Subject: Driverless vehicle for our loaded racks

Hello,

We move heavy assemblies between halls on steel racks, with forklifts and people sharing the aisles. We want a low, hydraulic lifting AGV that drives under a rack, raises it and carries it away. We need 20 a year.

A loaded rack weighs up to 3,000 kg. Its centre of gravity can lie 100 mm off the middle across and 150 mm along. The flat underside measures 2,300 x 1,300 mm and stands 500 mm above the floor, with 1,900 mm clear between the legs. Carried, the feet must be at least 30 mm off the floor. Lifting may take 15 s.

The vehicle must travel lengthways and sideways at 30 m/min, and turn on the spot in a 3.5 m crossing. Floors have 3 mm joints, ramps of 2 % and grinding grit. We won't lay wires or tape in them. It takes calls over our Wi-Fi, and a person must be able to drive it from a handset.

We need 5 hours between charges; our charging points supply 48 V. It must stop for people on every side and be fit for assessment to ISO 3691-4. If one dies under a rack, we must be able to lower the rack and tow the vehicle out. Our tug can supply 24 V. Our service crane lifts 2 t, so please keep the vehicle below 1,800 kg.

We are aiming at a works cost of EUR 70,000 each. Your shop cuts, welds and machines steel. At this volume there is no money for moulds, casting patterns or press tools.

Regards,
Head of internal logistics

**Design reasoning**

**What the rack asks for**

1. **Height and stroke.** The deck top is at 450 mm, 50 mm under the rack. A 110 mm stroke takes it to 560 mm. The springs sink about 10 mm at the worst rack leg, so on a level floor the feet hang about 50 mm clear, less the deck's sag. At the foot of a 2 % ramp the floor rises 10 mm under the leading legs; a 100 mm stroke would leave just under 30 mm there, before sag.

2. **Deck size.** The deck is 2,600 x 1,500 mm, so the whole rack base lies on it. The corners are cut back 170 mm, which gives the scanners a place to look along two sides.

3. **Wheel load.** The vehicle is estimated at 1,600 kg. With the load off centre, the worst wheel carries 750 x (1 + 100/450 + 150/650) + 400, just under 1,500 kg.

**Moving any way under 3 t**

4. **Four steer-drive wheels.** Two driven wheels and two castors would cost less. But two wheels give only 2.3 kN, against 1.8 kN for a 2 % ramp with 2 % rolling resistance, and reversing castors push the vehicle sideways while it lines up under a rack. Four units built from the same parts give 4.6 kN and need one set of drawings and fixtures.

5. **Travel drive.** Each wheel has a 48 V, 1.5 kW servo, a 37.43:1 reducer and a 250 x 130 mm polyurethane tread rated at 1,950 kg. The ramp needs 56 N m a wheel; 143 N m is available. The reducer sits inside a hollow stub axle. Two 110 x 150 mm bearings carry the wheel on that axle, so the reducer's shaft sees only torque. The brake gives 8 x 37.43 = 299 N m, or 2.4 kN a wheel.

6. **Steering.** A 400 W gearmotor walks its pinion round a fixed ring gear, 35 x 112/20 = 196:1. Turning a loaded wheel at a standstill needs about 0.7 x 14.6 kN x 130/4 mm = 330 N m. The drive gives 220 N m continuously and 440 N m at peak, so standstill steering must be brief. Travel of ±110 degrees covers sideways motion and the 55 degrees for turning on the spot.

7. **Springs.** On a stiff frame, a 3 mm joint could unload a wheel. Four pins therefore hang from each wheel plate, and coil springs on them carry the frame, 4 x 334 = 1,336 N/mm. A centred 3 t sinks it 5.5 mm, and a 3 mm joint adds only about 1,336 x 3/4 = 1 kN. Bump travel is 15 mm. Wipers under the pin bushes keep out grit from the floor.

**Lifting level from four corners**

8. **Four upright cylinders.** A central scissor with 900 mm arms folded to 90 mm would need over 300 kN at its foot, and would take the battery's place. Four 50 mm cylinders need 33.5 kN / 7,854 mm² = 43 bar for load and deck. At 4.7 l/min they rise 10 mm/s.

9. **Keeping it level.** A four-section gear flow divider feeds the cylinders equally. Counterbalance valves hold the load.

10. **Little side load on the rods.** Each rod pushes through a spherical seat and a PTFE-faced washer, with 1.5 mm of side float. A guide post beside it has only 0.15 mm, so it takes side loads first.

11. **Cylinders outside the wheels.** The traction motor sweeps a 292 mm radius. With steering axes 650 mm from the middle and cylinders at 1,005 mm, about 35 mm is left between them, with a splash wall in it. Axes at 800 mm would put the motors through the cylinders.

**A frame without tooling**

12. **Welded box section.** The cost aim leaves little for machining a frame, so it is stock S355 tube, sawn and mitred, which needs no tooling and keeps the mass down. The cylinders stand 355 mm outside the wheels and bend the chassis upward in the middle. If the two side trusses carry all of this, each chord sees 33.5/2 kN x 355/274/2 = 11 kN, or 26 MPa in the sill.

13. **Deck.** Four 88.9 mm deep tubes run lengthways under a 6.35 mm plate. With all 3 t at mid-length and the plate ignored, they see about 195 MPa, and an outer one about 240 MPa if the load lies 100 mm to its side.

14. **Ground clearance.** The body is 30 mm above the floor. At the foot of a 2 % ramp the nose needs 13 mm and an off-centre load takes about 10 mm, which leaves 7 mm.

**People, power and a dead vehicle**

15. **Scanners.** Four corner scanners watch all round, and two of them also navigate, so the floor needs no tracks. Five stop buttons and the scanners act through a safety relay. A radio takes calls, and a wireless handset drives the vehicle by hand.

16. **Battery.** 48 V x 120 Ah = 5.8 kWh, against 900 W x 5 h = 4.5 kWh.

17. **Recovery.** A hand pump and valve override behind the rear doors lower the deck. A 24 V inlet and key on the left side release the brakes.

18. **Cables and hoses.** Each wheel's seven leads rise through the slewing bearing and lie in a free loop that steering only bends. Thin leads run in sill ducts and trays, and DN6 hoses pass beside the battery.

**Making it**

- Frame and deck tubes: sawn, drilled where needed, welded, painted.
- Floors, skins, covers, shelves and brackets: laser-cut, folded where needed. Skins lie flat or take simple bends.
- Wheel carriers: cut from plate and welded, then machined, so weld pull does not tilt the axle.
- Spring sleeves: welded last, in holes drilled through a jig in the finished frame.
- Axles, flanges, pads, spring pins and guide posts: turned. The pins and guide posts are also hardened, ground and chromed.
- Hubs: turned from continuously cast iron bar, which needs no pattern.
- Ring gears and pinions: hobbed and hardened.
- Wheel plates and lift heads: laser-cut and drilled; the wheel plates are then milled, the lift heads ground.
- Suspension springs: coiled.
- Stop housings, cable drivers and clamps: printed in nylon, which needs no mould.
- Bought: gearmotors, bearings, treads, cylinders, power pack, valves, battery, drives, scanners and controls.

**Assembly and service**

1. Weld the floor frame, posts, beams, top rails and skins. Drill for the sleeves, weld them in, paint, and press in bushes and wipers.
2. Build four wheel units on the bench and lower them in. Fit springs and pins from below.
3. Fit cylinders, guides and hydraulics, then electrics and cables.
4. Fit console, scanners, doors and covers.
5. Join rods and posts with the lift heads, crane the deck on, and tighten twelve screws through four hatches.
6. Bleed, zero the steering and load-test. Measure the stopping distance with 3 t down a 2 % ramp, and set the scanner fields to reach farther than that beyond the rack's legs, which stand at least 200 mm outside the deck's sides.

Fuses and hydraulics are reached through side and rear doors. Reaching the battery or drives means craning the deck off.

**Check against the brief**

- 3,000 kg off centre: static wheel load met, with about 450 kg in hand on the tread. Full braking sideways adds 4 x 2.4 kN x h / (2 x 0.9 m) to a leading wheel, which uses all of that once the common centre of gravity is h = 0.83 m up. The height of the rack's own must be asked for; if it is too great, the wheels need a stronger tread or gentler brakes before release. The most loaded cylinder needs 56 bar before losses, and its pressure switch stops the lift at 65 bar; to be tested.
- Rack height and base: met, 450 mm and 2,600 x 1,500 mm. The handset must come off the deck first.
- 1,900 mm between legs: met, 1,671 mm over the scanner shelves.
- Feet 30 mm clear: about 50 mm on a level floor by calculation. At the foot of a 2 % ramp with the load fully off centre, 60 - 10 - 10 leaves just under 40 mm, so the deck may sag a little over 9 mm. With all 3 t at mid-length and the plate ignored, its tubes sag about 7 mm, and an outer one just under 9 mm if the load lies 100 mm to its side. That is close; deck sag is to be tested.
- Lift in 15 s: about 11 s by calculation; to be tested.
- 30 m/min, lengthways and sideways: met by calculation, with the motors at about 1,430 rpm.
- 3.5 m crossing: met for the vehicle itself, 3.15 m swept. Not shown with a rack on: its outer diagonal must also stay under 3.5 m, and we still need its outer size.
- 2 % ramps: met at rest, with 7 mm left; braking at the foot is to be tested. A 3 % ramp would leave less than 1 mm.
- 3 mm joints and grit: to be tested.
- 5 hours at 48 V: to be tested; it rests on a 900 W average. Contacts at the rear and a socket on the left side take the charge; whether the charging points reach the full charging voltage of a LiFePO4 battery is still to be clarified with you.
- Below 1,800 kg: 1,600 kg estimated, to be weighed.
- Wi-Fi calls, handset and no tracks in the floor: provided, to be tested.
- Stopping for people on every side: to be tested. Fit for assessment to ISO 3691-4: missed, because the gap under the raised deck has no guard. There is no bumper either; protection rests on the scanner fields. Before release a bellows must close the gap all round, also for lowering by hand; how it folds away under the lowered deck, and comes loose when the deck is craned off, has to be worked out. The model has no bellows. The stopping distance with 3 t down a 2 % ramp is also still to be measured before release, and the fields set by it.
- Lowering: provided, to be tested. Towing: met only in part, because without the battery nothing steers the wheels, so the vehicle can be towed only the way they point, and not at all if it died while turning on the spot. A hand drive or an outside supply for the steering has to be added before release.
- EUR 70,000: not costed; prices of the bought parts and our shop hours have to be added up before release. Four equal wheel units, sawn tube, cast bar and bought hydraulics serve it.
- No moulds, patterns or press tools: met for the parts made to our drawings.

design.py (build123d, millimetres) builds the pieces and their assembly, and ends with product, the parts list, where each made piece names the folder of its shop programs. Part 1 of 5:

FILE: design.py
"""Hydraulic lifting AGV for 3 t: a welded tube chassis on four sprung steer-drive wheels, under a deck that four cylinders raise.

x runs across the vehicle, y along it; the control end is at -y. Front right is (+x, -y).
"""

import math

from build123d import *


# ---------------------------------------------------------------- envelope and stock
LENGTH, WIDTH, HEIGHT = 2600, 1500, 450
CORNER = 170  # leg of each corner chamfer
CLEARANCE, BODY_TOP, SKIRT_LOW = 30, 342, 352
STROKE = 110
PAYLOAD = 3000

THIN, SKIN, PLATE, WEB, SEAT_T, HEAVY = 2.28, 3.42, 6.35, 9.53, 15.88, 19.05  # sheet and plate gauges
THIN_R, SKIN_R = 2.5, 4  # inside bend radii
TUBE, FLAT_TUBE, BRACE, BEAM, DECK_TUBE = 50.8, 25.4, 38.1, 76.2, 88.9  # box sections
WALL, BEAM_WALL = 3.2, 4.8
PASS = {3: 3.4, 4: 4.5, 5: 5.5, 6: 6.6, 8: 9, 10: 11, 12: 13.5, 16: 17.5, 20: 22}  # clearance holes
PITCH = {3: 0.5, 4: 0.7, 5: 0.8, 6: 1, 8: 1.25, 10: 1.5, 12: 1.75, 16: 2, 20: 2.5}
HEAD = {3: 5.5, 4: 7, 5: 8.5, 6: 10, 8: 13, 10: 16, 12: 18, 16: 24}  # ISO 4762
KEY_AF = {3: 2.5, 4: 3, 5: 4, 6: 5, 8: 6, 10: 8, 12: 10, 16: 14}
SINK = {5: 10, 8: 15, 10: 18, 12: 20}  # counterbores, each SINK_EXTRA deeper than its head
SINK_EXTRA = 0.5
RIVET_HOLE, RIVET_L = {4: 6, 5: 7}, 10  # blind rivet nuts in skins and tube walls
LEAD = 0.5  # lead-in chamfers

# ---------------------------------------------------------------- chassis
IN_X, IN_Y = WIDTH / 2 - SKIN, LENGTH / 2 - SKIN  # inside of the skins
RAIL_X, RAIL_Y = IN_X - TUBE / 2, IN_Y - TUBE / 2  # middle of the rails and sills
BAY_X, BAY_Y = IN_X - TUBE, IN_Y - TUBE  # their inner faces
SIDE_RUN, END_RUN = 2 * (IN_Y - CORNER), 2 * (IN_X - CORNER)
MITRE = 22.5
SILL_TOP = CLEARANCE + FLAT_TUBE
FLOOR_TOP = SILL_TOP + PLATE
BEAM_TOP = BODY_TOP - TUBE
BEAM_LOW = BEAM_TOP - BEAM
WHEEL_X, WHEEL_Y = 450, 650  # steering axes
PIN_X, PIN_Y = 200, 265  # suspension pins, from the steering axis
INNER_Y, OUTER_Y = WHEEL_Y - PIN_Y, WHEEL_Y + PIN_Y  # cross beams
SPINE_X, CENTRE_X, END_BEAM_X = 100, 250, 410
BEARER_Y, END_BEARER_Y = 320, 985
FLOOR_BRACES, FLOOR_BRACE_ANGLE = (175, 515), 25
SIDE_BRACE_Y, SIDE_BRACE_ANGLE = 165, 45
GUSSET, GUSSET_NIP, GUSSET_DROP = 90, 12, 20
EYE_POST_W, EYE_POST_T = 76.2, 25.4
SEAT_END = 1120
CENTRE_FLOOR = (1370, 670)
END_FLOOR, END_FLOOR_Y = (750, 300), 1118
CENTRE_BULKHEAD, END_BULKHEAD, BULKHEAD_TO = (250, 337), (137, 966.5), 680  # splash walls of the wheel bays: inner end and place along the vehicle; outer end
VENT = 10

# ---------------------------------------------------------------- skins and covers
SKIN_TOP = 335
RETURN = 40  # the end skins and skirts reach this far along the sides
COVER_X, COVER_Y, COVER_GAP = 732, 1282, 1
COVER_CORNER = 165
CENTRE_COVER_SCREWS = [(RAIL_X - 4, 220)]
END_COVER_SCREWS = [(RAIL_X - 4, 440), (RAIL_X - 4, 1060), (330, RAIL_Y - 4)]
DOOR, DOOR_OPENING, DOOR_SCREWS, DOOR_X, DOOR_Z = (290, 232), (244, 192), (270, 212), 240, 174  # two doors to the hydraulics in the rear skin, one to the fuses in the left
LID_OPENING, LID_AT, LID_R, LID_FRAME_W, LID_LAP = (534, 524), (395, 616), 20, 15, 10  # a raised lid over each wheel's cable loop

# ---------------------------------------------------------------- deck
DECK_UNDER = HEIGHT - PLATE
DECK_LOW = DECK_UNDER - DECK_TUBE
DECK_BEAM_X = 370
EYE_Y, EYE_Z, DECK_EYE_Z, EYE_M = 620, 246, 402, 20
MID_RIB_Y, PAD_RIB_Y, END_RIB_Y = 207, 825, 1085
RIB_X = (DECK_BEAM_X + RAIL_X) / 2
RIB_RUN = RAIL_X - DECK_BEAM_X - TUBE
HATCH, HATCH_X, HATCH_Y, HATCH_R, HATCH_GAP = (260, 180), 540, 955, 8, 1
HATCH_SCREWS = (232, 152)
LEDGE, LEDGE_OPEN, LEDGE_CORNER = (284, 204), (236, 156), 30
STITCH_GAP, STITCH_PITCH, STITCH_DEEP = 130, 195, 1.5  # unwelded lengths under the deck plate's edge and the body's
SIDE_STITCH_GAP, SIDE_STITCH_PITCH, CORNER_STITCH_GAP = 260, 360, 150
BOSS_D, BOSS_HOLE = 38.1, 38.5

# ---------------------------------------------------------------- lift
RAM_X, RAM_Y, GUIDE_X = 500, 1005, 620
REST_AT, REST_D = (560, 1092), 44
RAM_BORE, RAM_ROD, RAM_TUBE, RAM_HANG = 50, 28, 63.5, 220
RAM_FLANGE, RAM_FLANGE_T, RAM_SCREWS, RAM_HOLE = 100, 16, 76, 82
RAM_GLAND, RAM_PISTON, RAM_BASE = 27, 35, 22
RAM_PORTS, RAM_PORT_OUT = (-195, -45), 38
G14, G14_PITCH = 13.157, 1.337  # G 1/4 ports
ROD_TOP, ROD_FLATS, ROD_FLATS_L, ROD_TAP = 335, 24, 10, 20
ROD_SCREW_L, CUSHION, WASHER_T = 50, (32, 17, 10), 3  # ISO 7379, 16 x 50, over a polyurethane ring
PAD_D, PAD_SPHERE, PAD_CROWN, PAD_BORE, PAD_RECESS = 60, 80, 14, 19, 3
SLIDE_WASHER, SLIDE_WASHER_PROUD = (54, 32, 1.5), 0.5  # PTFE-faced, so that a rod takes no side load
POST_D, POST_L, GUIDE_PLAY = 40, 200, 0.3  # in its short bush a post still tilts freely by half a degree
LIFT_HEAD, LIFT_HEAD_AT, LIFT_HEAD_T = (200, 130), (0, -25), 18.8  # places on a lift head are from midway between rod and post
LIFT_HEAD_SCREWS, HEAD_FLOAT, HEAD_WASHER, PAD_WINDOW = [(-60, -60), (60, -60), (0, 0)], 5, (45, 17, 6), 46  # the float takes up the error of both weldments
COLLAR_D, COLLAR_T, COLLAR_FLATS = 56, 12, 50
GUIDE_OD, GUIDE_BORE, GUIDE_LOW, GUIDE_HIGH, GUIDE_FLOOR, GUIDE_BUSH_L = 60, 50, -14, 45, 6, 30
GUIDE_FLANGE, GUIDE_FLANGE_T, GUIDE_PCD, GUIDE_HOLE = 104, 12, 84, 61
PRESS, WIPER_T, WIPER_LIP = 0.04, 5, 3  # interference of the bushes and wipers; a wiper's case and lip
SWITCH_GAP, SWITCH_REACH, SWITCH_L = 2, 22.5, 45  # M12 x 1 inductive switches: face to target, face to lock nut
SWITCH_EARLY = 10  # the post's end passes a lift switch this far before the end of the stroke
SWITCH_Z = (DECK_LOW - POST_L + SWITCH_EARLY, DECK_LOW - POST_L + STROKE - SWITCH_EARLY)
SWITCH_BRACKET_W, SWITCH_BRACKET_LOW = 32, 140

# ---------------------------------------------------------------- wheel unit
WHEEL_D, WHEEL_W, HUB_D, BOND = 250, 130, 200, 0.1
AXLE_Z = WHEEL_D / 2
JOURNAL, BEARING_OD, BEARING_W = 110, 150, 20  # 61922
BEARINGS_AT = (-54, 32)  # along the axle, from the middle of the wheel
HUB_SHOULDER, AXLE_SHOULDER, HUB_TAP = 141, 120, 16
LEG_FACE, LEG_HALF, LEG_CORNER = -73, 95, 60
LEG_STOCK, LEG_T, LEG_WINDOW, LEG_CLAMPS = 25.4, 23, 118, (-110, 55)  # as cut, and where it is faced for the axle
LEG_BACK = LEG_FACE - LEG_T
AXLE_FLANGE, AXLE_FLANGE_T, AXLE_PCD, AXLE_SPIGOT, AXLE_SPIGOT_L, AXLE_END = 180, 17, 162, 144, 4, 61
AXLE_BACK = LEG_FACE - AXLE_SPIGOT_L
CLIP_GROOVE, CLIP_T, CLIP_SLOT, CLIP_PLAY = 107, 3, 3.15, 0.1  # light series, 110
SPACER_OD, SPACER_BORE = 118, 110.4
CAP_D, CAP_T, CAP_PCD, CAP_SPIGOT, CAP_RECESS, CAP_BOSS, CAP_BOSS_L = 190, 12, 175, 10, 136, 68, 57
ORING_D, ORING_CORD, ORING_SLOT = 146, 2.5, 3.3
REDUCER_D, REDUCER_END, REDUCER_NECK, REDUCER_SHAFT, REDUCER_FLANGE_T = 90, 58, 45, 40, 12
WHEEL_KEY = (12, 8, 63, 5, 3.3)  # DIN 6885: width, height, length, depth in the shaft, depth in the hub
SET_SCREW_IN, HUB_CAP, HUB_CAP_T = 24, 52, 7  # from the end of the drive flange's bore; the cap that closes it
MOTOR_SQ, MOTOR_PCD, MOTOR_L, MOTOR_FLANGE_T = 110, 130, 140, 12
MOTOR_FACE = AXLE_BACK - REDUCER_FLANGE_T
MOTOR_BACK = MOTOR_FACE - MOTOR_L
BRAKE_D, BRAKE_L, ENCODER_D, ENCODER_L = 103, 43, 48, 19
TRAVEL_RATIO = 37.43

TURN_TOP = 274
TURN_LOW = TURN_TOP - HEAVY
TURN_BACK, TURN_FRONT, TURN_HALF, TURN_LOBE, TURN_R = -165, 98, 125, 50, 25
LEG_RIB, LEG_RIB_Y = (65, 105), 86
SLEW_BORE, SLEW_SPLIT, SLEW_OD, SLEW_H, SLEW_STEP = 90, 146, 210, 25, 5
SLEW_PCD_IN, SLEW_PCD_OUT, SLEW_SCREWS, REGISTER = 112, 187, 12, 2  # the M8 pattern of the standard 90 x 210 ring (RU148)
SLEW_LOW = TURN_TOP - REGISTER
MOUNT_LOW = SLEW_LOW + SLEW_STEP + SLEW_H - REGISTER  # underside of the wheel plate
MOUNT_TOP = MOUNT_LOW + HEAVY
MOUNT_EAR, MOUNT_WAIST, MOUNT_HOLE, MOUNT_CLAMPS = 30, (195, 205), 138, (280, 370)
WHEEL_LEAD, BAND_PITCH = 7, 7.2  # a wheel's seven chain-grade leads lie side by side
BAND = [k * BAND_PITCH for k in range(-3, 4)]
CHANNEL_W, CHANNEL_DEEP, CHANNEL_FROM, CHANNEL_TO, CHANNEL_R = 54, 13, LEG_BACK - 5, -12, 10  # takes them under the inner ring into the bearing's bore
DRIVER_D, DRIVER_HOLLOW, RISER_X, SADDLE_R = 88, 40, -22, 24  # they rise in the cable driver, and bend over its saddle
CLAMP, CLAMP_SCREWS, CLAMP_SQUEEZE = (16, 80, 10), 64, 0.5
DRIVER_CLAMP_X, FIXED_CLAMP_AT, FIXED_CLAMP_TURN = 14, (-60, 106), 45  # here and on the slide sheet, -y is toward the vehicle's middle
LOOP_R, LOOP_FAN, TAIL_R = 100, 1.25, 50  # the middle lead's loop, its growth a millimetre across the band, and the bend behind the fixed clamp
SLIDE_OUTLINE = [(212, 228), (-235, 228), (-235, 60), (-324, -40), (-324, -298), (110, -298), (212, -196)]  # all that the loop sweeps between the steering's stops
SLIDE_T, SLIDE_SCREWS = 2, [(170, 175), (-170, 140)]
SLIDE_TOP = MOUNT_TOP + SLIDE_T
MODULE, RING_TEETH, PINION_TEETH, BACKLASH = 2.5, 112, 20, 0.12
RING_FACE, RING_PCD, RING_SCREWS = 20, 244, 6
PINION_Y = MODULE * (RING_TEETH + PINION_TEETH) / 2
PINION_LOW, PINION_HUB, PINION_HUB_L, PINION_FACE, PINION_SCREW_UP = 259, 42, 19, 20, 10
PINION_KEY = (6, 6, 28, 3.5, 2.8)
STEER_SHAFT, STEER_SHAFT_L, STEER_PILOT, STEER_PCD, STEER_FLANGE, STEER_FLANGE_T = 22, 40, 80, 100, 90, 10  # planetary gearbox of frame size 80, square flange
STEER_NECK = 30  # its output runs in taper roller bearings
STEER_SQ, STEER_BOX_L, STEER_MOTOR_L, STEER_ENCODER_L = 60, 100, 92, 24
STEER_BOX_RATIO, STEER_RANGE, STEER_OVER = 35, 110, 3
STOP_PIN, STOP_PIN_L, STOP_PIN_HOLE, STRIKER_ANGLE = 20, 40, 19.97, 22  # m6 dowels, pressed into reamed holes on the pinion's circle
LIMIT_PCD, LIMIT_ANGLE, LIMIT_HOLE = 240, 55, 18
SIGNAL_BOX, SIGNAL_BOX_AT, SIGNAL_BOX_SCREWS = (48, 40, 24), (-132, -52), 34

DROOP, BUMP = 1.5, 15  # the payload sinks the springs 5.5; off centre, in a brake stop and on a high spot, one sinks 14
SPRING_WIRE, SPRING_OD, SPRING_COILS, SPRING_FREE, SPRING_FITTED = 12, 64, 4.5, 114, 112
SLEEVE_OD, SLEEVE_HOLE, SLEEVE_SEAT, SLEEVE_BORE, SLEEVE_FLANGE, SLEEVE_FLANGE_T = 47.8, 48, 40, 33, 66, 6
PIN_D, PIN_PLAY, PIN_STEP, PIN_THREAD_L = 30, 0.4, 37, 32  # in its short bush a pin tilts freely by one degree
PIN_SOCKET, PIN_SOCKET_DRILL = (8, 8), (8.2, 12)  # a hexagon in its end to hold it by: across and deep
BUSH_L, BUSH_FLANGE, BUSH_FLANGE_T = 20, 50, 5
SLEEVE_TOP = MOUNT_LOW - DROOP - BUSH_FLANGE_T
SLEEVE_FLOOR = SLEEVE_TOP - BUSH_L + BUSH_FLANGE_T - WIPER_T - 1
SPRING_SEAT_D = 64
SPRING_TOP = BEAM_LOW - SLEEVE_FLANGE_T
SPRING_LOW = SPRING_TOP - SPRING_FITTED

# ---------------------------------------------------------------- outside fittings
BEZEL_W, BEZEL_LOW, BEZEL_TOP = 560, 31, 294
BEZEL_SCREWS = [(x, z) for x in (-268, 268) for z in (43, 282)]
RECESS_W, RECESS_LOW, RECESS_TOP, RECESS_DEEP = 500, 62, 272, 38
RECESS_LEAN = math.degrees(math.atan2(RECESS_DEEP, RECESS_TOP - RECESS_LOW))
CONSOLE_OPENING = (514, 57, 278)  # in the front skin: width, from and to
SCREEN, GLASS, SCREEN_CUT, SCREEN_AT, SCREEN_DEEP = (203, 149), (178, 106), (192, 138), (98, 96), 36  # places on the console: across, and up its slope
BUTTON_X, BUTTON_UP = (-168, -112), (58, 139)
BUTTON_HOLE, SMALL_BUTTON_HOLE = 22.3, 19.2
LEGEND, LEGEND_DROP, LEGEND_T = (32, 17), 26, 0.61
ANTENNA_X, ANTENNA_Z, ANTENNA_L, ANTENNA_HOLE = 350, 207, 112, 6.6
STOP_Y, STOP_Z = 805, 158
STOP_FLANGE, STOP_FLANGE_T, STOP_MOUTH, STOP_FLOOR, STOP_DEEP, STOP_WALL, STOP_SCREWS = 122, 3, 94, 80, 42, 3, 110
STOP_OPENING = 101
LAMP_Z, LAMP_SCREWS, LAMP_BASE_T, LAMP_LENS, LAMP_HOLE, LAMP_BOSS = 299, 100, 5, (87, 44, 38), 10.5, 6
LAMP_FACE, LAMP_FLUTE, LAMP_FLUTES = (52, 24), 4, 11
SHELF_W = 120
HIGH_SHELF, LOW_SHELF = (198, 184, 89), (62, 150, 56)  # height of its top, reach, stand-off of the hood; a high scanner looks along both faces of its corner, 6 over the hoist rings
HOOD_W, HOOD_H, HOOD_DEEP, HOOD_SCREWS, HOOD_SCREW_OUT, HOOD_SLOT, HOOD_SLOT_UP = 96, 114, 88, 78, 48, 44, 25
HOOD_WAIST = 70  # its back is cut away beside the scanner's window, to leave 270 degrees free
LEAD_X, LEAD_UP, GROMMET_HOLE = -36, 20, 16  # where the scanner's leads pass into the body
SCANNER_HEAD_OUT = 37.5
SCANNER, SCANNER_HEAD_H, SCANNER_SCREWS, SCANNER_SCREW_UP = (60, 66, 46), 42, 44, 30
HOOD_WASHER = (10, 5.3, 1)  # ISO 7089, M5
HANDSET_AT, HANDSET_TURN = (-16, -992), 5
CHARGER, CHARGER_Z, CHARGER_SCREWS, CHARGER_HOLE = (170, 90, 20), 170, 146, 76
CHARGER_STUD = (14, 20)
ISOLATOR_AT, ISOLATOR_D, ISOLATOR_DEEP = (-270, 220), 60, 53  # sunk in the left side
ISOLATOR_STEM, ISOLATOR_SHAFT, ISOLATOR_SQUARE, LEVER_SEAT = 10, 20, 8, 24
SOCKET_AT, RELEASE_AT, INLET_AT, INLET_DEEP = (285, 235), (220, 250), (172, 250), 30  # charging socket, brake release and its 24 V inlet, across the door from it
SOCKET_FLANGE, SOCKET_FLANGE_T, SOCKET_SCREWS, SOCKET_HOLE, SOCKET_DEEP = 70, 4, 56, 48, 40

# ---------------------------------------------------------------- equipment
BATTERY, BATTERY_SCREWS, BATTERY_EYES, BATTERY_FOOT_T, FOOT_T = (380, 520, 220), (410, 200), 420, 4, 3
DRIVE_PLATE, DRIVE_PLATE_X, DRIVE_PLATE_SCREWS = (360, 470), 480, (336, 200)
DRIVE_TOP = FLOOR_TOP + WEB
DRIVE, DRIVE_Y, DRIVE_SCREWS = (200, 115, 62), 168, 220
# Places on the left drive plate, +x toward the door, and the span of each unit's two screws.
FUSE_AT, BRANCH_AT, BLOCK_AT = (110, 75), (115, 10), (105, -62)
CONTACTORS_AT, CONVERTER_AT, RESISTOR_AT = [(8, 48), (8, -48), (-56, 48), (-56, -48)], (-130, 0), (150, 165)  # these lie crosswise
FUSE_SPAN, BRANCH_SPAN, CONVERTER_SPAN, CONTACTOR_SPAN, RESISTOR_SPAN, BLOCK_SPAN = 100, 84, 180, 72, 76, 110
DIN_AT, DIN_L, DIN_H, DIN_SPAN = (-168, -1115), 400, 7.5, 380
COMPUTER_AT, COMPUTER_SPAN = (284, -1115), 160
BOARD, BOARD_AT, BOARD_T, STANDOFF, BOARD_HOLE = (150, 90), (115, -1115), 1.6, 10, 3.2
BOARD_HOLES = [(x, y) for x in (-70, 0, 70) for y in (-40, 40)]
PLUG_ROW = 35
PLUGS = {"24 V in": (-58, 1), "charge": (-32, 1), "pump": (-16, 1), "raise": (14, 1), "lower": (30, 1), "lift supply": (42, 1), "24 V out": (56, 1),  # along the board, and which row
         "buzzer": (-58, -1), "lamp 1": (-46, -1), "lamp 2": (-35, -1), "lamp 3": (-24, -1), "lamp 4": (-13, -1), "PLC": (42, -1)}
TRAY_W, TRAY_H, TRAY_FROM, TRAY_TO = 272, 30, 328, 980
DUCT_W, DUCT_H, DUCT_L, DUCT_LAP = 36, 22, 440, 16  # it lies between the springs, lapped onto the sill
PAN, PAN_H, PAN_Y = (720, 190), 25, 1145
PACK_X, PACK_SCREWS, PACK_AXIS = -165, (50, 150), 95
DIVIDER_X, DIVIDER_SPAN = 245, 170
MANIFOLD, MANIFOLD_AT, MANIFOLD_SCREWS = (190, 38.1, 38.1), (245, 1018), 166
MANIFOLD_PORTS, MANIFOLD_GALLERY = (-60, -30, 0, 30, 60), 8
OUTLETS = (-54, -18, 18, 54)
CORNER_SWITCH, CORNER_SWITCH_Z = (22, 40), 48  # a pressure switch behind each outlet: diameter and length


# ================================================================ shared features
CUT = Mode.SUBTRACT
ON_BASE = (Align.CENTER, Align.CENTER, Align.MIN)
QUARTERS = [(1, -1), (1, 1), (-1, 1), (-1, -1)]  # front right, rear right, rear left, front left


def cyl(d, z0, z1, mode=Mode.ADD):
    """An upright cylinder from z0 to z1, at the current locations."""
    with Locations((0, 0, z0)):
        Cylinder(d / 2, z1 - z0, align=ON_BASE, mode=mode)


def block(w, d, z0, z1, mode=Mode.ADD):
    """A block w x d from z0 to z1, at the current locations."""
    with Locations((0, 0, z0)):
        Box(w, d, z1 - z0, align=ON_BASE, mode=mode)


def polar(d, angle):
    return d / 2 * math.cos(math.radians(angle)), d / 2 * math.sin(math.radians(angle))


def bolt_circle(pcd, count, start=0):
    return [polar(pcd, start + 360 * k / count) for k in range(count)]


def corners(w, d, at=(0, 0)):
    return [(at[0] + sx * w / 2, at[1] + sy * d / 2) for sx, sy in QUARTERS]


def pair(span, at=(0, 0)):
    return [(at[0] - span / 2, at[1]), (at[0] + span / 2, at[1])]


def mirrored(points):
    return [(sx * x, sy * y) for x, y in points for sx, sy in QUARTERS]


def holes(d, points):
    """Round holes in the current sketch."""
    with Locations(*points):
        Circle(d / 2, mode=CUT)


def bores(d, z0, z1, points):
    """Upright holes from z0 to z1 in the current part."""
    with Locations(*points):
        cyl(d, z0, z1, CUT)


def counterbores(m, top, points):
    """Through holes for cap screws that sink under the face at top."""
    bores(PASS[m], 0, top, points)
    bores(SINK[m], top - m - SINK_EXTRA, top, points)


def lead_in(d, z, inward, at=(0, 0)):
    """A chamfer at the mouth of a bore that starts at z and goes up (1) or down (-1)."""
    with Locations((*at, z)):
        Cone(d / 2 + LEAD, d / 2, LEAD, rotation=(90 - 90 * inward, 0, 0), align=ON_BASE, mode=CUT)


def section(*steps):
    """The half section of a round piece, from its corners as (diameter, z)."""
    with BuildSketch(Plane.XZ) as half:
        Polygon(*[(d / 2, z) for d, z in steps], align=None)
    return half.sketch


def folded(line, t, r):
    """The section of a folded sheet whose outside follows line; every bend turns left, with the inside radius r."""
    points = [Vector(p) for p in line]
    normals = [Vector(a.Y - b.Y, b.X - a.X).normalized() for a, b in zip(points, points[1:])]
    inside = [p + (m + n) * (t / (1 + m.dot(n))) for p, m, n in zip(points, normals[:1] + normals, normals + normals[-1:])]
    with BuildSketch() as strip:
        with BuildLine():
            FilletPolyline(*points, radius=r + t)
            FilletPolyline(*inside, radius=r)
            Line(points[0], inside[0])
            Line(points[-1], inside[-1])
        make_face()
    return strip.sketch


def octagon(half_x, half_y, leg):
    return [(half_x - leg, -half_y), (half_x, leg - half_y), (half_x, half_y - leg), (half_x - leg, half_y),
            (leg - half_x, half_y), (-half_x, half_y - leg), (-half_x, leg - half_y), (leg - half_x, -half_y)]


def box_tube(w, h, length, mitres=(0, 0), wall=WALL):
    """Box section along x, w wide and h high; each end's cut passes through the axis and moves by tan(mitre) * y."""
    lean = [math.tan(math.radians(m)) * w for m in mitres]
    with BuildPart() as tube:
        with BuildSketch(Plane.YZ):
            RectangleRounded(w, h, 2 * wall)
            RectangleRounded(w - 2 * wall, h - 2 * wall, wall, mode=CUT)
        extrude(amount=length / 2 + w, both=True)
        with BuildSketch():
            Polygon((-length / 2 - lean[0], -w), (length / 2 - lean[1], -w), (length / 2 + lean[1], w), (-length / 2 + lean[0], w), align=None)
        extrude(amount=h, both=True, mode=Mode.INTERSECT)
    return tube.part


def gear_outline(teeth):
    """Involute spur teeth of 20 degrees, the first on the x axis, with bevelled roots."""
    pitch_r, angle = MODULE * teeth / 2, math.radians(20)
    base_r, tip_r, root_r = pitch_r * math.cos(angle), pitch_r + MODULE, pitch_r - 1.25 * MODULE
    start_r = max(base_r + 0.01, root_r + 0.3 * MODULE)
    involute = lambda a: math.tan(a) - a
    half = lambda r: (math.pi * MODULE / 2 - BACKLASH) / (2 * pitch_r) + involute(angle) - involute(math.acos(base_r / r))
    at = lambda r, a: (r * math.cos(a), r * math.sin(a))
    radii, foot, step = (start_r, (start_r + tip_r) / 2, tip_r), half(start_r) + 0.2 * MODULE / root_r, 2 * math.pi / teeth
    edges = []
    for k in range(teeth):
        up, down = ([at(r, k * step + side * half(r)) for r in radii] for side in (-1, 1))
        edges += [Edge.make_line(at(root_r, k * step - foot), up[0]), Edge.make_three_point_arc(*up), Edge.make_line(up[-1], down[-1]), Edge.make_three_point_arc(*down),
                  Edge.make_line(down[0], at(root_r, k * step + foot)), Edge.make_line(at(root_r, k * step + foot), at(root_r, (k + 1) * step - foot))]
    return Face(Wire(edges))


# ================================================================ chassis
MITRED, MITRE_LOSS = (MITRE, -MITRE), TUBE * math.tan(math.radians(MITRE))  # the long side of a mitred rail faces -y
FLOOR_BRACE_RUN = (2 * BEARER_Y - TUBE) / math.cos(math.radians(FLOOR_BRACE_ANGLE))
SIDE_BRACE_RUN = (BEAM_TOP - SILL_TOP) / math.cos(math.radians(SIDE_BRACE_ANGLE))
END_BEAM_START = OUTER_Y + BEAM / 2
SIDE_RAIL_NUTS = [(s * y, RAIL_X - x) for x, y in CENTRE_COVER_SCREWS + END_COVER_SCREWS[:2] for s in (-1, 1)]
END_RAIL_NUTS = [(s * x, RAIL_Y - y) for x, y in END_COVER_SCREWS[2:] for s in (-1, 1)]
SLEEVES_X = [s * (WHEEL_X + side * PIN_X) for s in (-1, 1) for side in (-1, 1)]


def make_top_side_rail():
    with BuildPart() as rail:
        add(box_tube(TUBE, TUBE, SIDE_RUN - MITRE_LOSS, MITRED))
        bores(RIVET_HOLE[5], 0, TUBE, SIDE_RAIL_NUTS)
    return rail.part


def make_top_end_rail():
    with BuildPart() as rail:
        add(box_tube(TUBE, TUBE, END_RUN - MITRE_LOSS, MITRED))
        bores(RIVET_HOLE[5], 0, TUBE, END_RAIL_NUTS)
    return rail.part


def make_corner_rail():
    return box_tube(TUBE, FLAT_TUBE, CORNER * math.sqrt(2) - MITRE_LOSS, MITRED)


def make_side_sill():
    return box_tube(TUBE, FLAT_TUBE, SIDE_RUN - MITRE_LOSS, MITRED)


def make_end_sill():
    with BuildPart() as sill:
        add(box_tube(TUBE, FLAT_TUBE, END_RUN - MITRE_LOSS, MITRED))
        with Locations(Plane.XZ):  # room for the bezel's rivet nuts
            bores(VENT, 0, TUBE, [(x, z - CLEARANCE - FLAT_TUBE / 2) for x, z in BEZEL_SCREWS if z < SILL_TOP])
    return sill.part


def make_floor_bearer():
    return box_tube(TUBE, FLAT_TUBE, 2 * BAY_X)


def make_floor_brace():
    return box_tube(TUBE, FLAT_TUBE, FLOOR_BRACE_RUN, (FLOOR_BRACE_ANGLE, FLOOR_BRACE_ANGLE))


def make_side_brace():
    return box_tube(BRACE, BRACE, SIDE_BRACE_RUN, (SIDE_BRACE_ANGLE, SIDE_BRACE_ANGLE))


def make_post():
    return box_tube(TUBE, TUBE, BEAM_LOW - SILL_TOP)


def make_cross_beam():
    """The sleeves' holes are drilled in the welded frame, each wheel's four through one jig."""
    with BuildPart() as beam:
        add(box_tube(BEAM, BEAM, 2 * IN_X, wall=BEAM_WALL))
        bores(SLEEVE_HOLE, -BEAM, BEAM, [(x, 0) for x in SLEEVES_X])
    return beam.part


def make_centre_beam():
    return box_tube(TUBE, BEAM, 2 * INNER_Y - BEAM)


def make_spine_beam():
    return box_tube(TUBE, BEAM, 2 * PIN_Y - BEAM)


def make_end_beam():
    return box_tube(TUBE, BEAM, IN_Y - END_BEAM_START)


def make_top_bearer():
    return box_tube(TUBE, TUBE, 2 * BAY_X)


def make_cover_bearer():
    return box_tube(TUBE, TUBE, 2 * END_BEAM_X)


def make_cover_spine():
    return box_tube(TUBE, TUBE, END_BEARER_Y - BEARER_Y - TUBE)


def rib_outline(w, h):
    """A triangle with blunt tips and a nipped heel that clears the weld."""
    return [(GUSSET_NIP, 0), (w, 0), (w, GUSSET_NIP), (GUSSET_NIP, h), (0, h), (0, GUSSET_NIP)]


def make_frame_gusset():
    with BuildPart() as gusset:
        with BuildSketch():
            Polygon(*rib_outline(GUSSET, GUSSET), align=None)
        extrude(amount=PLATE)
    return gusset.part


def bulkhead(start):
    """It stands on a floor bearer; x = 0 is the vehicle's middle."""
    with BuildPart() as wall:
        with BuildSketch():
            with Locations((start, 0)):
                Rectangle(BULKHEAD_TO - start, BEAM_LOW - SILL_TOP, align=Align.MIN)
            fillet(vertices().group_by(Axis.Y)[-1], 5)
        extrude(amount=THIN / 2, both=True)
    return wall.part


def make_centre_bulkhead():
    return bulkhead(CENTRE_BULKHEAD[0])


def make_end_bulkhead():
    return bulkhead(END_BULKHEAD[0])


def make_eye_post():
    with BuildPart() as post:
        block(EYE_POST_T, EYE_POST_W, SILL_TOP - EYE_Z, BEAM_TOP - EYE_Z)
        with Locations(Plane.YZ):
            cyl(EYE_M, -EYE_POST_T, EYE_POST_T, CUT)
    return post.part


def make_seat_plate():
    """Carries one cylinder, one guide and one rest post; the origin is the cylinder's axis. Turned over, it serves the other hand."""
    guide = (GUIDE_X - RAM_X, 0)
    with BuildPart() as seat:
        with BuildSketch():
            with Locations((END_BEAM_X + TUBE / 2 - RAM_X, END_BEAM_START - RAM_Y)):
                Rectangle(IN_X - END_BEAM_X - TUBE / 2, SEAT_END - END_BEAM_START, align=Align.MIN)
            holes(RAM_HOLE, [(0, 0)])
            holes(GUIDE_HOLE, [guide])
            holes(12, corners(RAM_SCREWS, RAM_SCREWS) + [(REST_AT[0] - RAM_X, REST_AT[1] - RAM_Y)])
            holes(10, [(guide[0] + x, y) for x, y in bolt_circle(GUIDE_PCD, 4, 45)])
        extrude(amount=SEAT_T / 2, both=True)
    return seat.part


DRIVE_PLATE_HOLES = corners(*DRIVE_PLATE_SCREWS)
PACK_HOLES = corners(*PACK_SCREWS, (PACK_X, PAN_Y))
DIVIDER_HOLES = pair(DIVIDER_SPAN, (DIVIDER_X, PAN_Y))
MANIFOLD_HOLES = pair(MANIFOLD_SCREWS, MANIFOLD_AT)


def make_centre_floor():
    with BuildPart() as floor:
        with BuildSketch():
            RectangleRounded(*CENTRE_FLOOR, 10)
            holes(6, corners(*BATTERY_SCREWS) + [(s * DRIVE_PLATE_X + x, y) for s in (-1, 1) for x, y in DRIVE_PLATE_HOLES])
        extrude(amount=PLATE)
    return floor.part


def make_front_floor():
    with BuildPart() as floor:
        with BuildSketch():
            RectangleRounded(*END_FLOOR, 10)
            with Locations((0, END_FLOOR_Y)):
                holes(5, pair(DIN_SPAN, DIN_AT) + pair(COMPUTER_SPAN, COMPUTER_AT))
                holes(3, [(BOARD_AT[0] + x, BOARD_AT[1] + y) for x, y in BOARD_HOLES])
        extrude(amount=PLATE)
    return floor.part


def make_rear_floor():
    with BuildPart() as floor:
        with BuildSketch():
            RectangleRounded(*END_FLOOR, 10)
            with Locations((0, -END_FLOOR_Y)):
                holes(6, PACK_HOLES + DIVIDER_HOLES + MANIFOLD_HOLES)
        extrude(amount=PLATE)
    return floor.part


# ================================================================ skins and covers
# The outside of an end and its two corners, from the middle of the end face.
END_LINE = [(-WIDTH / 2, CORNER + RETURN), (-WIDTH / 2, CORNER), (CORNER - WIDTH / 2, 0), (WIDTH / 2 - CORNER, 0), (WIDTH / 2, CORNER), (WIDTH / 2, CORNER + RETURN)]
SIDE_SHEET = LENGTH - 2 * (CORNER + RETURN)
UPRIGHT = Rot(90, 0, 0)  # stands an x-y sketch up, with its z toward -y
HIGH_CORNER, LOW_CORNER = (Pos(s * (WIDTH - CORNER) / 2, CORNER / 2) * Rot(0, 0, s * 45) for s in (1, -1))


def stitch_gaps(top):
    """The unwelded lengths in the upper edge of an end and its two corners."""
    with GridLocations(STITCH_PITCH, 0, 5, 1):
        block(STITCH_GAP, 3 * SKIN, top - STITCH_DEEP, top, CUT)
    with Locations(HIGH_CORNER, LOW_CORNER):
        block(CORNER_STITCH_GAP, 3 * SKIN, top - STITCH_DEEP, top, CUT)


def end_wrap():
    """What both end skins share: the folded sheet, and the holes of the lamps and the scanners' leads in its corners."""
    with BuildPart() as skin:
        extrude(Pos(0, 0, CLEARANCE) * folded(END_LINE, SKIN, SKIN_R), SKIN_TOP - CLEARANCE, dir=(0, 0, 1))
        stitch_gaps(SKIN_TOP)
        for corner, (top, _, _) in ((HIGH_CORNER, HIGH_SHELF), (LOW_CORNER, LOW_SHELF)):
            with Locations(corner * UPRIGHT):
                bores(RIVET_HOLE[4], -SKIN - 1, 1, pair(LAMP_SCREWS, (0, LAMP_Z)))
                bores(LAMP_HOLE, -SKIN - 1, 1, [(0, LAMP_Z)])
                bores(GROMMET_HOLE, -SKIN - 1, 1, [(LEAD_X, top + LEAD_UP)])
    return skin.part


def make_front_skin():
    w, low, top = CONSOLE_OPENING
    with BuildPart() as skin:
        add(end_wrap())
        with BuildSketch(Plane.XZ):
            with Locations((0, (low + top) / 2)):
                RectangleRounded(w, top - low, 2)
            with Locations(*BEZEL_SCREWS):
                Circle(RIVET_HOLE[5] / 2)
            with Locations(*pair(2 * ANTENNA_X, (0, ANTENNA_Z))):
                Circle(ANTENNA_HOLE / 2)
        extrude(amount=-SKIN, mode=CUT)
    return skin.part


def door_opening():
    """The opening behind a door, and the holes of its rivet nuts."""
    with BuildSketch() as opening:
        RectangleRounded(*DOOR_OPENING, 10)
        with Locations(*corners(*DOOR_SCREWS)):
            Circle(RIVET_HOLE[5] / 2)
    return opening.sketch


def make_rear_skin():
    with BuildPart() as skin:
        add(end_wrap())
        with Locations(UPRIGHT):  # charging contacts
            bores(CHARGER_HOLE, -SKIN, 0, [(0, CHARGER_Z)])
            bores(RIVET_HOLE[5], -SKIN, 0, pair(CHARGER_SCREWS, (0, CHARGER_Z)))
        with BuildSketch(Plane.XZ):
            with Locations(*pair(2 * DOOR_X, (0, DOOR_Z))):
                add(door_opening())
        extrude(amount=-SKIN, mode=CUT)
    return skin.part


def make_service_door():
    with BuildPart() as door:
        with BuildSketch():
            RectangleRounded(*DOOR, 5)
            holes(PASS[5], corners(*DOOR_SCREWS))
        extrude(amount=THIN)
    return door.part


def side_skin(housings):
    with BuildPart() as skin:
        with BuildSketch():
            with Locations((0, (CLEARANCE + SKIN_TOP) / 2)):
                Rectangle(SIDE_SHEET, SKIN_TOP - CLEARANCE)
            holes(PASS[EYE_M], pair(2 * EYE_Y, (0, EYE_Z)))
            with Locations(*housings):
                RectangleRounded(STOP_OPENING, STOP_OPENING, 7, mode=CUT)
                holes(RIVET_HOLE[4], corners(STOP_SCREWS, STOP_SCREWS))
        extrude(amount=SKIN)
    return skin.part


def make_right_skin():
    return side_skin(pair(2 * STOP_Y, (0, STOP_Z)))


def make_left_skin():
    with BuildPart() as skin:
        add(side_skin(pair(2 * STOP_Y, (0, STOP_Z)) + [ISOLATOR_AT]))  # a third housing for the battery isolator
        bores(SOCKET_HOLE, 0, SKIN, [SOCKET_AT])
        bores(RIVET_HOLE[4], 0, SKIN, corners(SOCKET_SCREWS, SOCKET_SCREWS, SOCKET_AT))
        bores(BUTTON_HOLE, 0, SKIN, [RELEASE_AT, INLET_AT])
        extrude(Pos(0, DOOR_Z) * door_opening(), SKIN, mode=CUT)
    return skin.part


def make_centre_cover():
    with BuildPart() as cover:
        with BuildSketch():
            RectangleRounded(2 * COVER_X, 2 * (BEARER_Y - COVER_GAP), 3)
            holes(PASS[5], mirrored(CENTRE_COVER_SCREWS))
        extrude(amount=THIN)
    return cover.part


def lid_outline(margin, mode=Mode.ADD):
    RectangleRounded(LID_OPENING[0] + 2 * margin, LID_OPENING[1] + 2 * margin, LID_R + margin, mode=mode)


def make_end_cover():
    both = lambda x, y: pair(2 * x, (0, y))
    with BuildPart() as cover:
        with BuildSketch():
            Polygon(*octagon(COVER_X, COVER_Y, COVER_CORNER), align=None)
            with Locations((0, BEARER_Y + COVER_GAP)):
                Rectangle(WIDTH, LENGTH, align=(Align.CENTER, Align.MAX), mode=CUT)
            fillet(vertices(), 3)
            holes(PASS[5], [p for at in END_COVER_SCREWS for p in both(*at)])
            holes(PAD_D + 10, both(RAM_X, RAM_Y))
            holes(COLLAR_D + 10, both(GUIDE_X, RAM_Y))
            holes(REST_D + 8, both(*REST_AT))
            with Locations(*both(*LID_AT)):
                lid_outline(0, CUT)
        extrude(amount=THIN)
    return cover.part


def make_lid_frame():
    with BuildPart() as frame:
        with BuildSketch():
            lid_outline(LID_FRAME_W)
            lid_outline(0, CUT)
        extrude(amount=SKIN)
    return frame.part


def make_cable_lid():
    with BuildPart() as lid:
        with BuildSketch():
            lid_outline(LID_LAP)
        extrude(amount=THIN)
    return lid.part


# ================================================================ deck
def make_deck_plate():
    with BuildPart() as plate:
        with BuildSketch():
            Polygon(*octagon(WIDTH / 2, LENGTH / 2, CORNER), align=None)
            fillet(vertices(), SKIN_R + SKIN)
            with Locations(*mirrored([(HATCH_X, HATCH_Y)])):
                RectangleRounded(HATCH[0] + 2 * HATCH_GAP, HATCH[1] + 2 * HATCH_GAP, HATCH_R + HATCH_GAP, mode=CUT)
        extrude(amount=PLATE)
    return plate.part


def make_end_skirt():
    top = DECK_UNDER - SKIRT_LOW
    with BuildPart() as skirt:
        extrude(folded(END_LINE, SKIN, SKIN_R), top, dir=(0, 0, 1))
        stitch_gaps(top)
    return skirt.part


def make_side_skirt():
    top = DECK_UNDER - SKIRT_LOW
    with BuildPart() as skirt:
        with BuildSketch():
            Rectangle(SIDE_SHEET, top, align=(Align.CENTER, Align.MIN))
            with Locations((0, top)), GridLocations(SIDE_STITCH_PITCH, 0, 6, 1):
                Rectangle(SIDE_STITCH_GAP, 2 * STITCH_DEEP, mode=CUT)
            holes(PASS[EYE_M], pair(2 * EYE_Y, (0, DECK_EYE_Z - SKIRT_LOW)))
        extrude(amount=SKIN)
    return skirt.part


DECK_MID = DECK_LOW + DECK_TUBE / 2


def make_deck_side_beam():
    with BuildPart() as beam:
        add(box_tube(TUBE, DECK_TUBE, SIDE_RUN - 4))
        with Locations(Plane.XZ):
            bores(BOSS_HOLE, -TUBE, TUBE, pair(2 * EYE_Y, (0, DECK_EYE_Z - DECK_MID)))
    return beam.part


def make_deck_end_beam():
    return box_tube(TUBE, DECK_TUBE, END_RUN - 4)


def make_deck_long_beam():
    return box_tube(TUBE, DECK_TUBE, 2 * BAY_Y)


def make_deck_centre_rib():
    return box_tube(TUBE, DECK_TUBE, 2 * DECK_BEAM_X - TUBE)


def make_deck_side_rib():
    return box_tube(TUBE, DECK_TUBE, RIB_RUN)


def make_eye_boss():
    with BuildPart() as boss:
        cyl(BOSS_D, 0, TUBE)
        chamfer(edges().filter_by(GeomType.CIRCLE), 1)
        cyl(EYE_M, 0, TUBE, CUT)
    return boss.part


HEAD_X, HEAD_BORES = (RAM_X + GUIDE_X) / 2, pair(GUIDE_X - RAM_X)


def make_lift_pad():
    """It lies on a lift head, and has its origin; the screws of rod and post stand free in its windows. Turned over, it serves the other hand."""
    with BuildPart() as pad:
        with BuildSketch():
            with Locations((RIB_X - HEAD_X, (PAD_RIB_Y + END_RIB_Y) / 2 - RAM_Y)):
                Rectangle(RIB_RUN, END_RIB_Y - PAD_RIB_Y - TUBE)
            holes(PAD_WINDOW, HEAD_BORES)
            holes(16 + 2 * HEAD_FLOAT, LIFT_HEAD_SCREWS)
        extrude(amount=HEAVY / 2, both=True)
    return pad.part


def make_lift_head():
    """Joins one rod and one guide post, which place it; the deck is screwed to it where it stands. Its underside is ground for the slide washer."""
    with BuildPart() as head:
        with BuildSketch():
            with Locations(LIFT_HEAD_AT):
                RectangleRounded(*LIFT_HEAD, 15)
            holes(PAD_BORE, HEAD_BORES)
            holes(16, LIFT_HEAD_SCREWS)
        extrude(amount=LIFT_HEAD_T)
    return head.part


def make_hatch_ledge():
    with BuildPart() as ledge:
        with BuildSketch():
            RectangleRounded(*LEDGE, 5)
            Polygon(*octagon(LEDGE_OPEN[0] / 2, LEDGE_OPEN[1] / 2, LEDGE_CORNER), align=None, mode=CUT)
            holes(6, corners(*HATCH_SCREWS))
        extrude(amount=PLATE)
    return ledge.part


FLAT_HEAD = 13.44  # ISO 10642, M6


def make_hatch():
    with BuildPart() as hatch:
        with BuildSketch():
            RectangleRounded(*HATCH, HATCH_R)
        extrude(amount=PLATE)
        with Locations((0, 0, PLATE)), Locations(*corners(*HATCH_SCREWS)):
            CounterSinkHole(PASS[6] / 2, FLAT_HEAD / 2, counter_sink_angle=90)
    return hatch.part


# ================================================================ lift
PISTON_LOW = RAM_BASE + 1 - RAM_HANG  # from the seat plate's top, like all of the cylinder
PAD_STACK = DECK_LOW - ROD_TOP
TAP_DEEP = {8: 12, 12: 24, 16: 30}  # full thread in blind holes
DRILL_PAST = 3  # pitches of drilled hole under it


def blind_thread(m, top, points=((0, 0),), deep=None):
    """Tapped holes that go down from top, with the tap drill's run-on."""
    deep = deep or TAP_DEEP[m]
    bores(m, top - deep, top, points)
    bores(round(m - PITCH[m] + 0.01, 1), top - deep - DRILL_PAST * PITCH[m], top, points)


def spanner_flats(across, z0, z1):
    with GridLocations(0, 2 * across, 1, 2):
        block(2 * across, across, z0, z1, CUT)


def make_cylinder_barrel():
    with BuildPart() as barrel:
        block(RAM_FLANGE, RAM_FLANGE, 0, RAM_FLANGE_T)
        fillet(edges().filter_by(Axis.Z), 8)
        cyl(RAM_TUBE, -RAM_HANG, RAM_GLAND)
        with Locations(Plane.ZX), Locations(*[(z, 0) for z in RAM_PORTS]):
            cyl(24, 0, RAM_PORT_OUT)
            cyl(G14, RAM_PORT_OUT - 12, RAM_PORT_OUT, CUT)
            cyl(6, RAM_BORE / 2 - 6, RAM_PORT_OUT, CUT)
        cyl(RAM_BORE, PISTON_LOW - 1, PISTON_LOW + RAM_PISTON + STROKE, CUT)
        cyl(RAM_BORE - 8, PISTON_LOW, RAM_PORTS[1] + 5, CUT)
        cyl(RAM_ROD, PISTON_LOW, RAM_GLAND, CUT)
        bores(PASS[12], 0, RAM_FLANGE_T, corners(RAM_SCREWS, RAM_SCREWS))
    return barrel.part

def make_cylinder_rod():
    top = ROD_TOP - BEAM_TOP
    with BuildPart() as rod:
        cyl(RAM_BORE - 0.1, PISTON_LOW, PISTON_LOW + RAM_PISTON)
        cyl(RAM_ROD - 0.1, PISTON_LOW, top)
        spanner_flats(ROD_FLATS, top - PAD_RECESS - 1 - ROD_FLATS_L, top - PAD_RECESS - 1)
        blind_thread(12, top, deep=ROD_TAP)
    return rod.part


VALVE, NIPPLE_L = (44, 40, 64), 14  # holding valve: across, along its stud, high


def nipples(points, z0):
    """Hose nipples that stand on z0."""
    with Locations(*points):
        cyl(17, z0, z0 + NIPPLE_L)
        cyl(6, z0 + 2, z0 + NIPPLE_L, CUT)


def make_holding_valve():
    """Vented twin counterbalance valve on a banjo bolt, which points to -z; its two hose nipples stand on the back."""
    with BuildPart() as valve:
        with Locations((0, VALVE[2] / 2 - 16)):
            block(VALVE[0], VALVE[2], 0, VALVE[1])
        chamfer(edges().filter_by(Axis.Z), 3)
        cyl(G14, -10, 0)
        cyl(6, -10, 10, CUT)
        nipples([(0, 0), (0, 30)], VALVE[1])
    return valve.part


def make_port_elbow():
    with BuildPart() as elbow:
        block(19, 19, 0, 28)
        chamfer(edges().filter_by(Axis.Z), 2)
        cyl(G14, -10, 0)
        cyl(6, -10, 18, CUT)
    return elbow.part


def make_rod_pad():
    """The convex half of the spherical seat; the slide washer lies in its flat side, and z = 0 is the lift head's underside."""
    with BuildPart() as pad:
        with Locations((0, 0, PAD_CROWN - PAD_SPHERE)):
            Sphere(PAD_SPHERE)
        cyl(PAD_D, SLIDE_WASHER_PROUD, PAD_STACK, Mode.INTERSECT)
        cyl(PAD_BORE, 0, PAD_STACK, CUT)
        cyl(SLIDE_WASHER[0] + 0.2, 0, SLIDE_WASHER[2], CUT)
    return pad.part


def make_pad_socket():
    """The concave half, in the pad's coordinates; its recess centres it on the rod."""
    with BuildPart() as socket:
        cyl(PAD_D, PAD_CROWN - PAD_SPHERE + math.sqrt(PAD_SPHERE**2 - (PAD_D / 2 - 2) ** 2), PAD_STACK + PAD_RECESS)
        with Locations((0, 0, PAD_CROWN - PAD_SPHERE)):
            Sphere(PAD_SPHERE, mode=CUT)
        cyl(PAD_BORE, 0, PAD_STACK, CUT)
        cyl(RAM_ROD + 0.2, PAD_STACK, PAD_STACK + PAD_RECESS, CUT)
    return socket.part


def make_rod_cushion():
    """The shoulder screw squeezes it, so that the seat stays shut and still swivels."""
    outer, bore, t = CUSHION
    with BuildPart() as ring:
        cyl(outer, 0, t)
        cyl(bore, 0, t, CUT)
    return ring.part


def make_guide_post():
    """Without its lift head it hangs by its collar on the housing, within reach of its screw; a spanner holds it by the flats."""
    d = POST_D - GUIDE_PLAY
    with BuildPart() as post:
        revolve(section((0, -POST_L), (d - 2, -POST_L), (d, 1 - POST_L), (d, -COLLAR_T), (COLLAR_D, -COLLAR_T), (COLLAR_D, -LEAD), (COLLAR_D - 2 * LEAD, 0), (0, 0)), Axis.Z)
        spanner_flats(COLLAR_FLATS, -COLLAR_T, 0)
        blind_thread(16, 0)
    return post.part


def make_guide_housing():
    low, high, clear = GUIDE_LOW, GUIDE_HIGH, POST_D + 4
    with BuildPart() as housing:
        revolve(section((clear, low), (GUIDE_OD - 2, low), (GUIDE_OD, low + 1), (GUIDE_OD, 0), (GUIDE_FLANGE, 0), (GUIDE_FLANGE, GUIDE_FLANGE_T), (GUIDE_OD, GUIDE_FLANGE_T),
                        (GUIDE_OD, high), (GUIDE_BORE + 2, high), (GUIDE_BORE, high - 1), (GUIDE_BORE, GUIDE_FLOOR), (clear, GUIDE_FLOOR)), Axis.Z)
        bores(PASS[10], 0, GUIDE_FLANGE_T, bolt_circle(GUIDE_PCD, 4, 45))
    return housing.part


def make_guide_bush():
    """Its graphite plugs are left out"""
    with BuildPart() as bush:
        cyl(GUIDE_BORE + PRESS, 0, GUIDE_BUSH_L)
        cyl(POST_D, 0, GUIDE_BUSH_L, CUT)
        chamfer(edges().filter_by(GeomType.CIRCLE), LEAD)
    return bush.part


def make_wiper(shaft, seat):
    """Its lip points to +z, and lies on the shaft."""
    top = WIPER_T + WIPER_LIP
    with BuildPart() as wiper:
        revolve(section((shaft + 2, 0), (seat + PRESS, 0), (seat + PRESS, WIPER_T), (shaft + 3, WIPER_T), (shaft + 1.5, top), (shaft, top), (shaft, top - 1)), Axis.Z)
    return wiper.part


REST_SINK = 30


def make_rest_post():
    top = DECK_LOW - BEAM_TOP
    with BuildPart() as post:
        revolve(section((PASS[12], 0), (REST_D, 0), (REST_D, top - 1), (REST_D - 2, top), (SINK[12], top), (SINK[12], top - REST_SINK), (PASS[12], top - REST_SINK)), Axis.Z)
    return post.part


def make_switch_bracket():
    with BuildPart() as bracket:
        with BuildSketch():
            with Locations((0, SWITCH_BRACKET_LOW)):
                Rectangle(SWITCH_BRACKET_W, BEAM_TOP - SEAT_T - SWITCH_BRACKET_LOW, align=(Align.CENTER, Align.MIN))
            fillet(vertices().group_by(Axis.Y)[0], 6)
            holes(12, [(0, z) for z in SWITCH_Z])  # M12 x 1
        extrude(amount=WEB)
    return bracket.part


def make_proximity_switch():
    """It senses toward +z; its lock nut bears on z = 0."""
    with BuildPart() as switch:
        cyl(12, SWITCH_REACH - SWITCH_L, SWITCH_REACH)
        with BuildSketch():
            RegularPolygon(17 / 2, 6, major_radius=False)
        extrude(amount=-4)
    return switch.part


def make_drip_pan():
    w, d = PAN
    gap = THIN_R + THIN + 1  # a weld bead closes each corner before painting; it is left out
    with BuildPart() as pan:
        extrude(Plane.YZ * folded([(-d / 2, PAN_H), (-d / 2, 0), (d / 2, 0), (d / 2, PAN_H)], THIN, THIN_R), w / 2 - gap, both=True)
        extrude(Plane.XZ * folded([(-w / 2, PAN_H), (-w / 2, 0), (w / 2, 0), (w / 2, PAN_H)], THIN, THIN_R), d / 2 - gap, both=True)
        with Locations((0, -PAN_Y)):
            bores(PASS[6], 0, THIN, PACK_HOLES + DIVIDER_HOLES)
    return pan.part


PACK_BLOCK, PACK_MOTOR, PACK_TANK = (70, 110, 110), (114, 145), (166, 250)  # diameter and length of motor and tank
PACK_TOP = PACK_AXIS + PACK_BLOCK[2] / 2


PACK_NIPPLES, PACK_SOLENOIDS, SOLENOID_H, TERMINAL_IN = pair(34, (0, -25)), pair(34, (0, 25)), 48, 35
HAND_PUMP_AT, PRESSURE_SWITCH_AT = (0, 66), (0, -64)
LOWERING_VALVE, LOWERING_VALVE_Z = (22, 35), 36  # a cartridge in the block: its diameter, and how far it stands out


def make_power_pack():
    """Motor toward -x, pump carrier and valve block in the middle, tank toward +x."""
    half = PACK_BLOCK[0] / 2
    with BuildPart() as pack:
        with Locations(Pos(0, 0, PACK_AXIS) * Rot(0, 90, 0)):
            cyl(PACK_MOTOR[0], -half - PACK_MOTOR[1], 0)
            cyl(PACK_TANK[0], half, half + PACK_TANK[1])
            cyl(PACK_MOTOR[0] - 10, 0, half)
        fillet(edges().group_by(Axis.X)[0] + edges().group_by(Axis.X)[-1], 12)
        block(PACK_SCREWS[0] + 20, PACK_SCREWS[1] + 20, 0, FOOT_T)
        block(PACK_BLOCK[0], PACK_BLOCK[1], 0, PACK_TOP)
        with Locations((TERMINAL_IN - half - PACK_MOTOR[1], 0)):
            block(30, 50, PACK_AXIS, PACK_TOP + NIPPLE_L)  # the motor's terminals
        with Locations((half + PACK_TANK[1] - 30, 0)):
            cyl(34, PACK_AXIS, PACK_AXIS + PACK_TANK[0] / 2 + 18)  # filler and breather
        with Locations(*PACK_SOLENOIDS):
            cyl(32, PACK_TOP, PACK_TOP + SOLENOID_H)
        with Locations(HAND_PUMP_AT):
            cyl(30, PACK_AXIS - 40, PACK_TOP - 20)
            block(20, 44, PACK_TOP - 20, PACK_TOP - 2)  # takes the hand pump's lever
        with Locations(PRESSURE_SWITCH_AT):
            cyl(24, PACK_AXIS + 20, PACK_TOP + SOLENOID_H)
        with Locations(Plane.ZX), Locations((LOWERING_VALVE_Z, 0)):
            cyl(LOWERING_VALVE[0], 0, PACK_BLOCK[1] / 2 + LOWERING_VALVE[1])
        nipples(PACK_NIPPLES, PACK_TOP)
        bores(PASS[6], 0, FOOT_T, corners(*PACK_SCREWS))
    return pack.part


DIVIDER = (150, 70, 70)
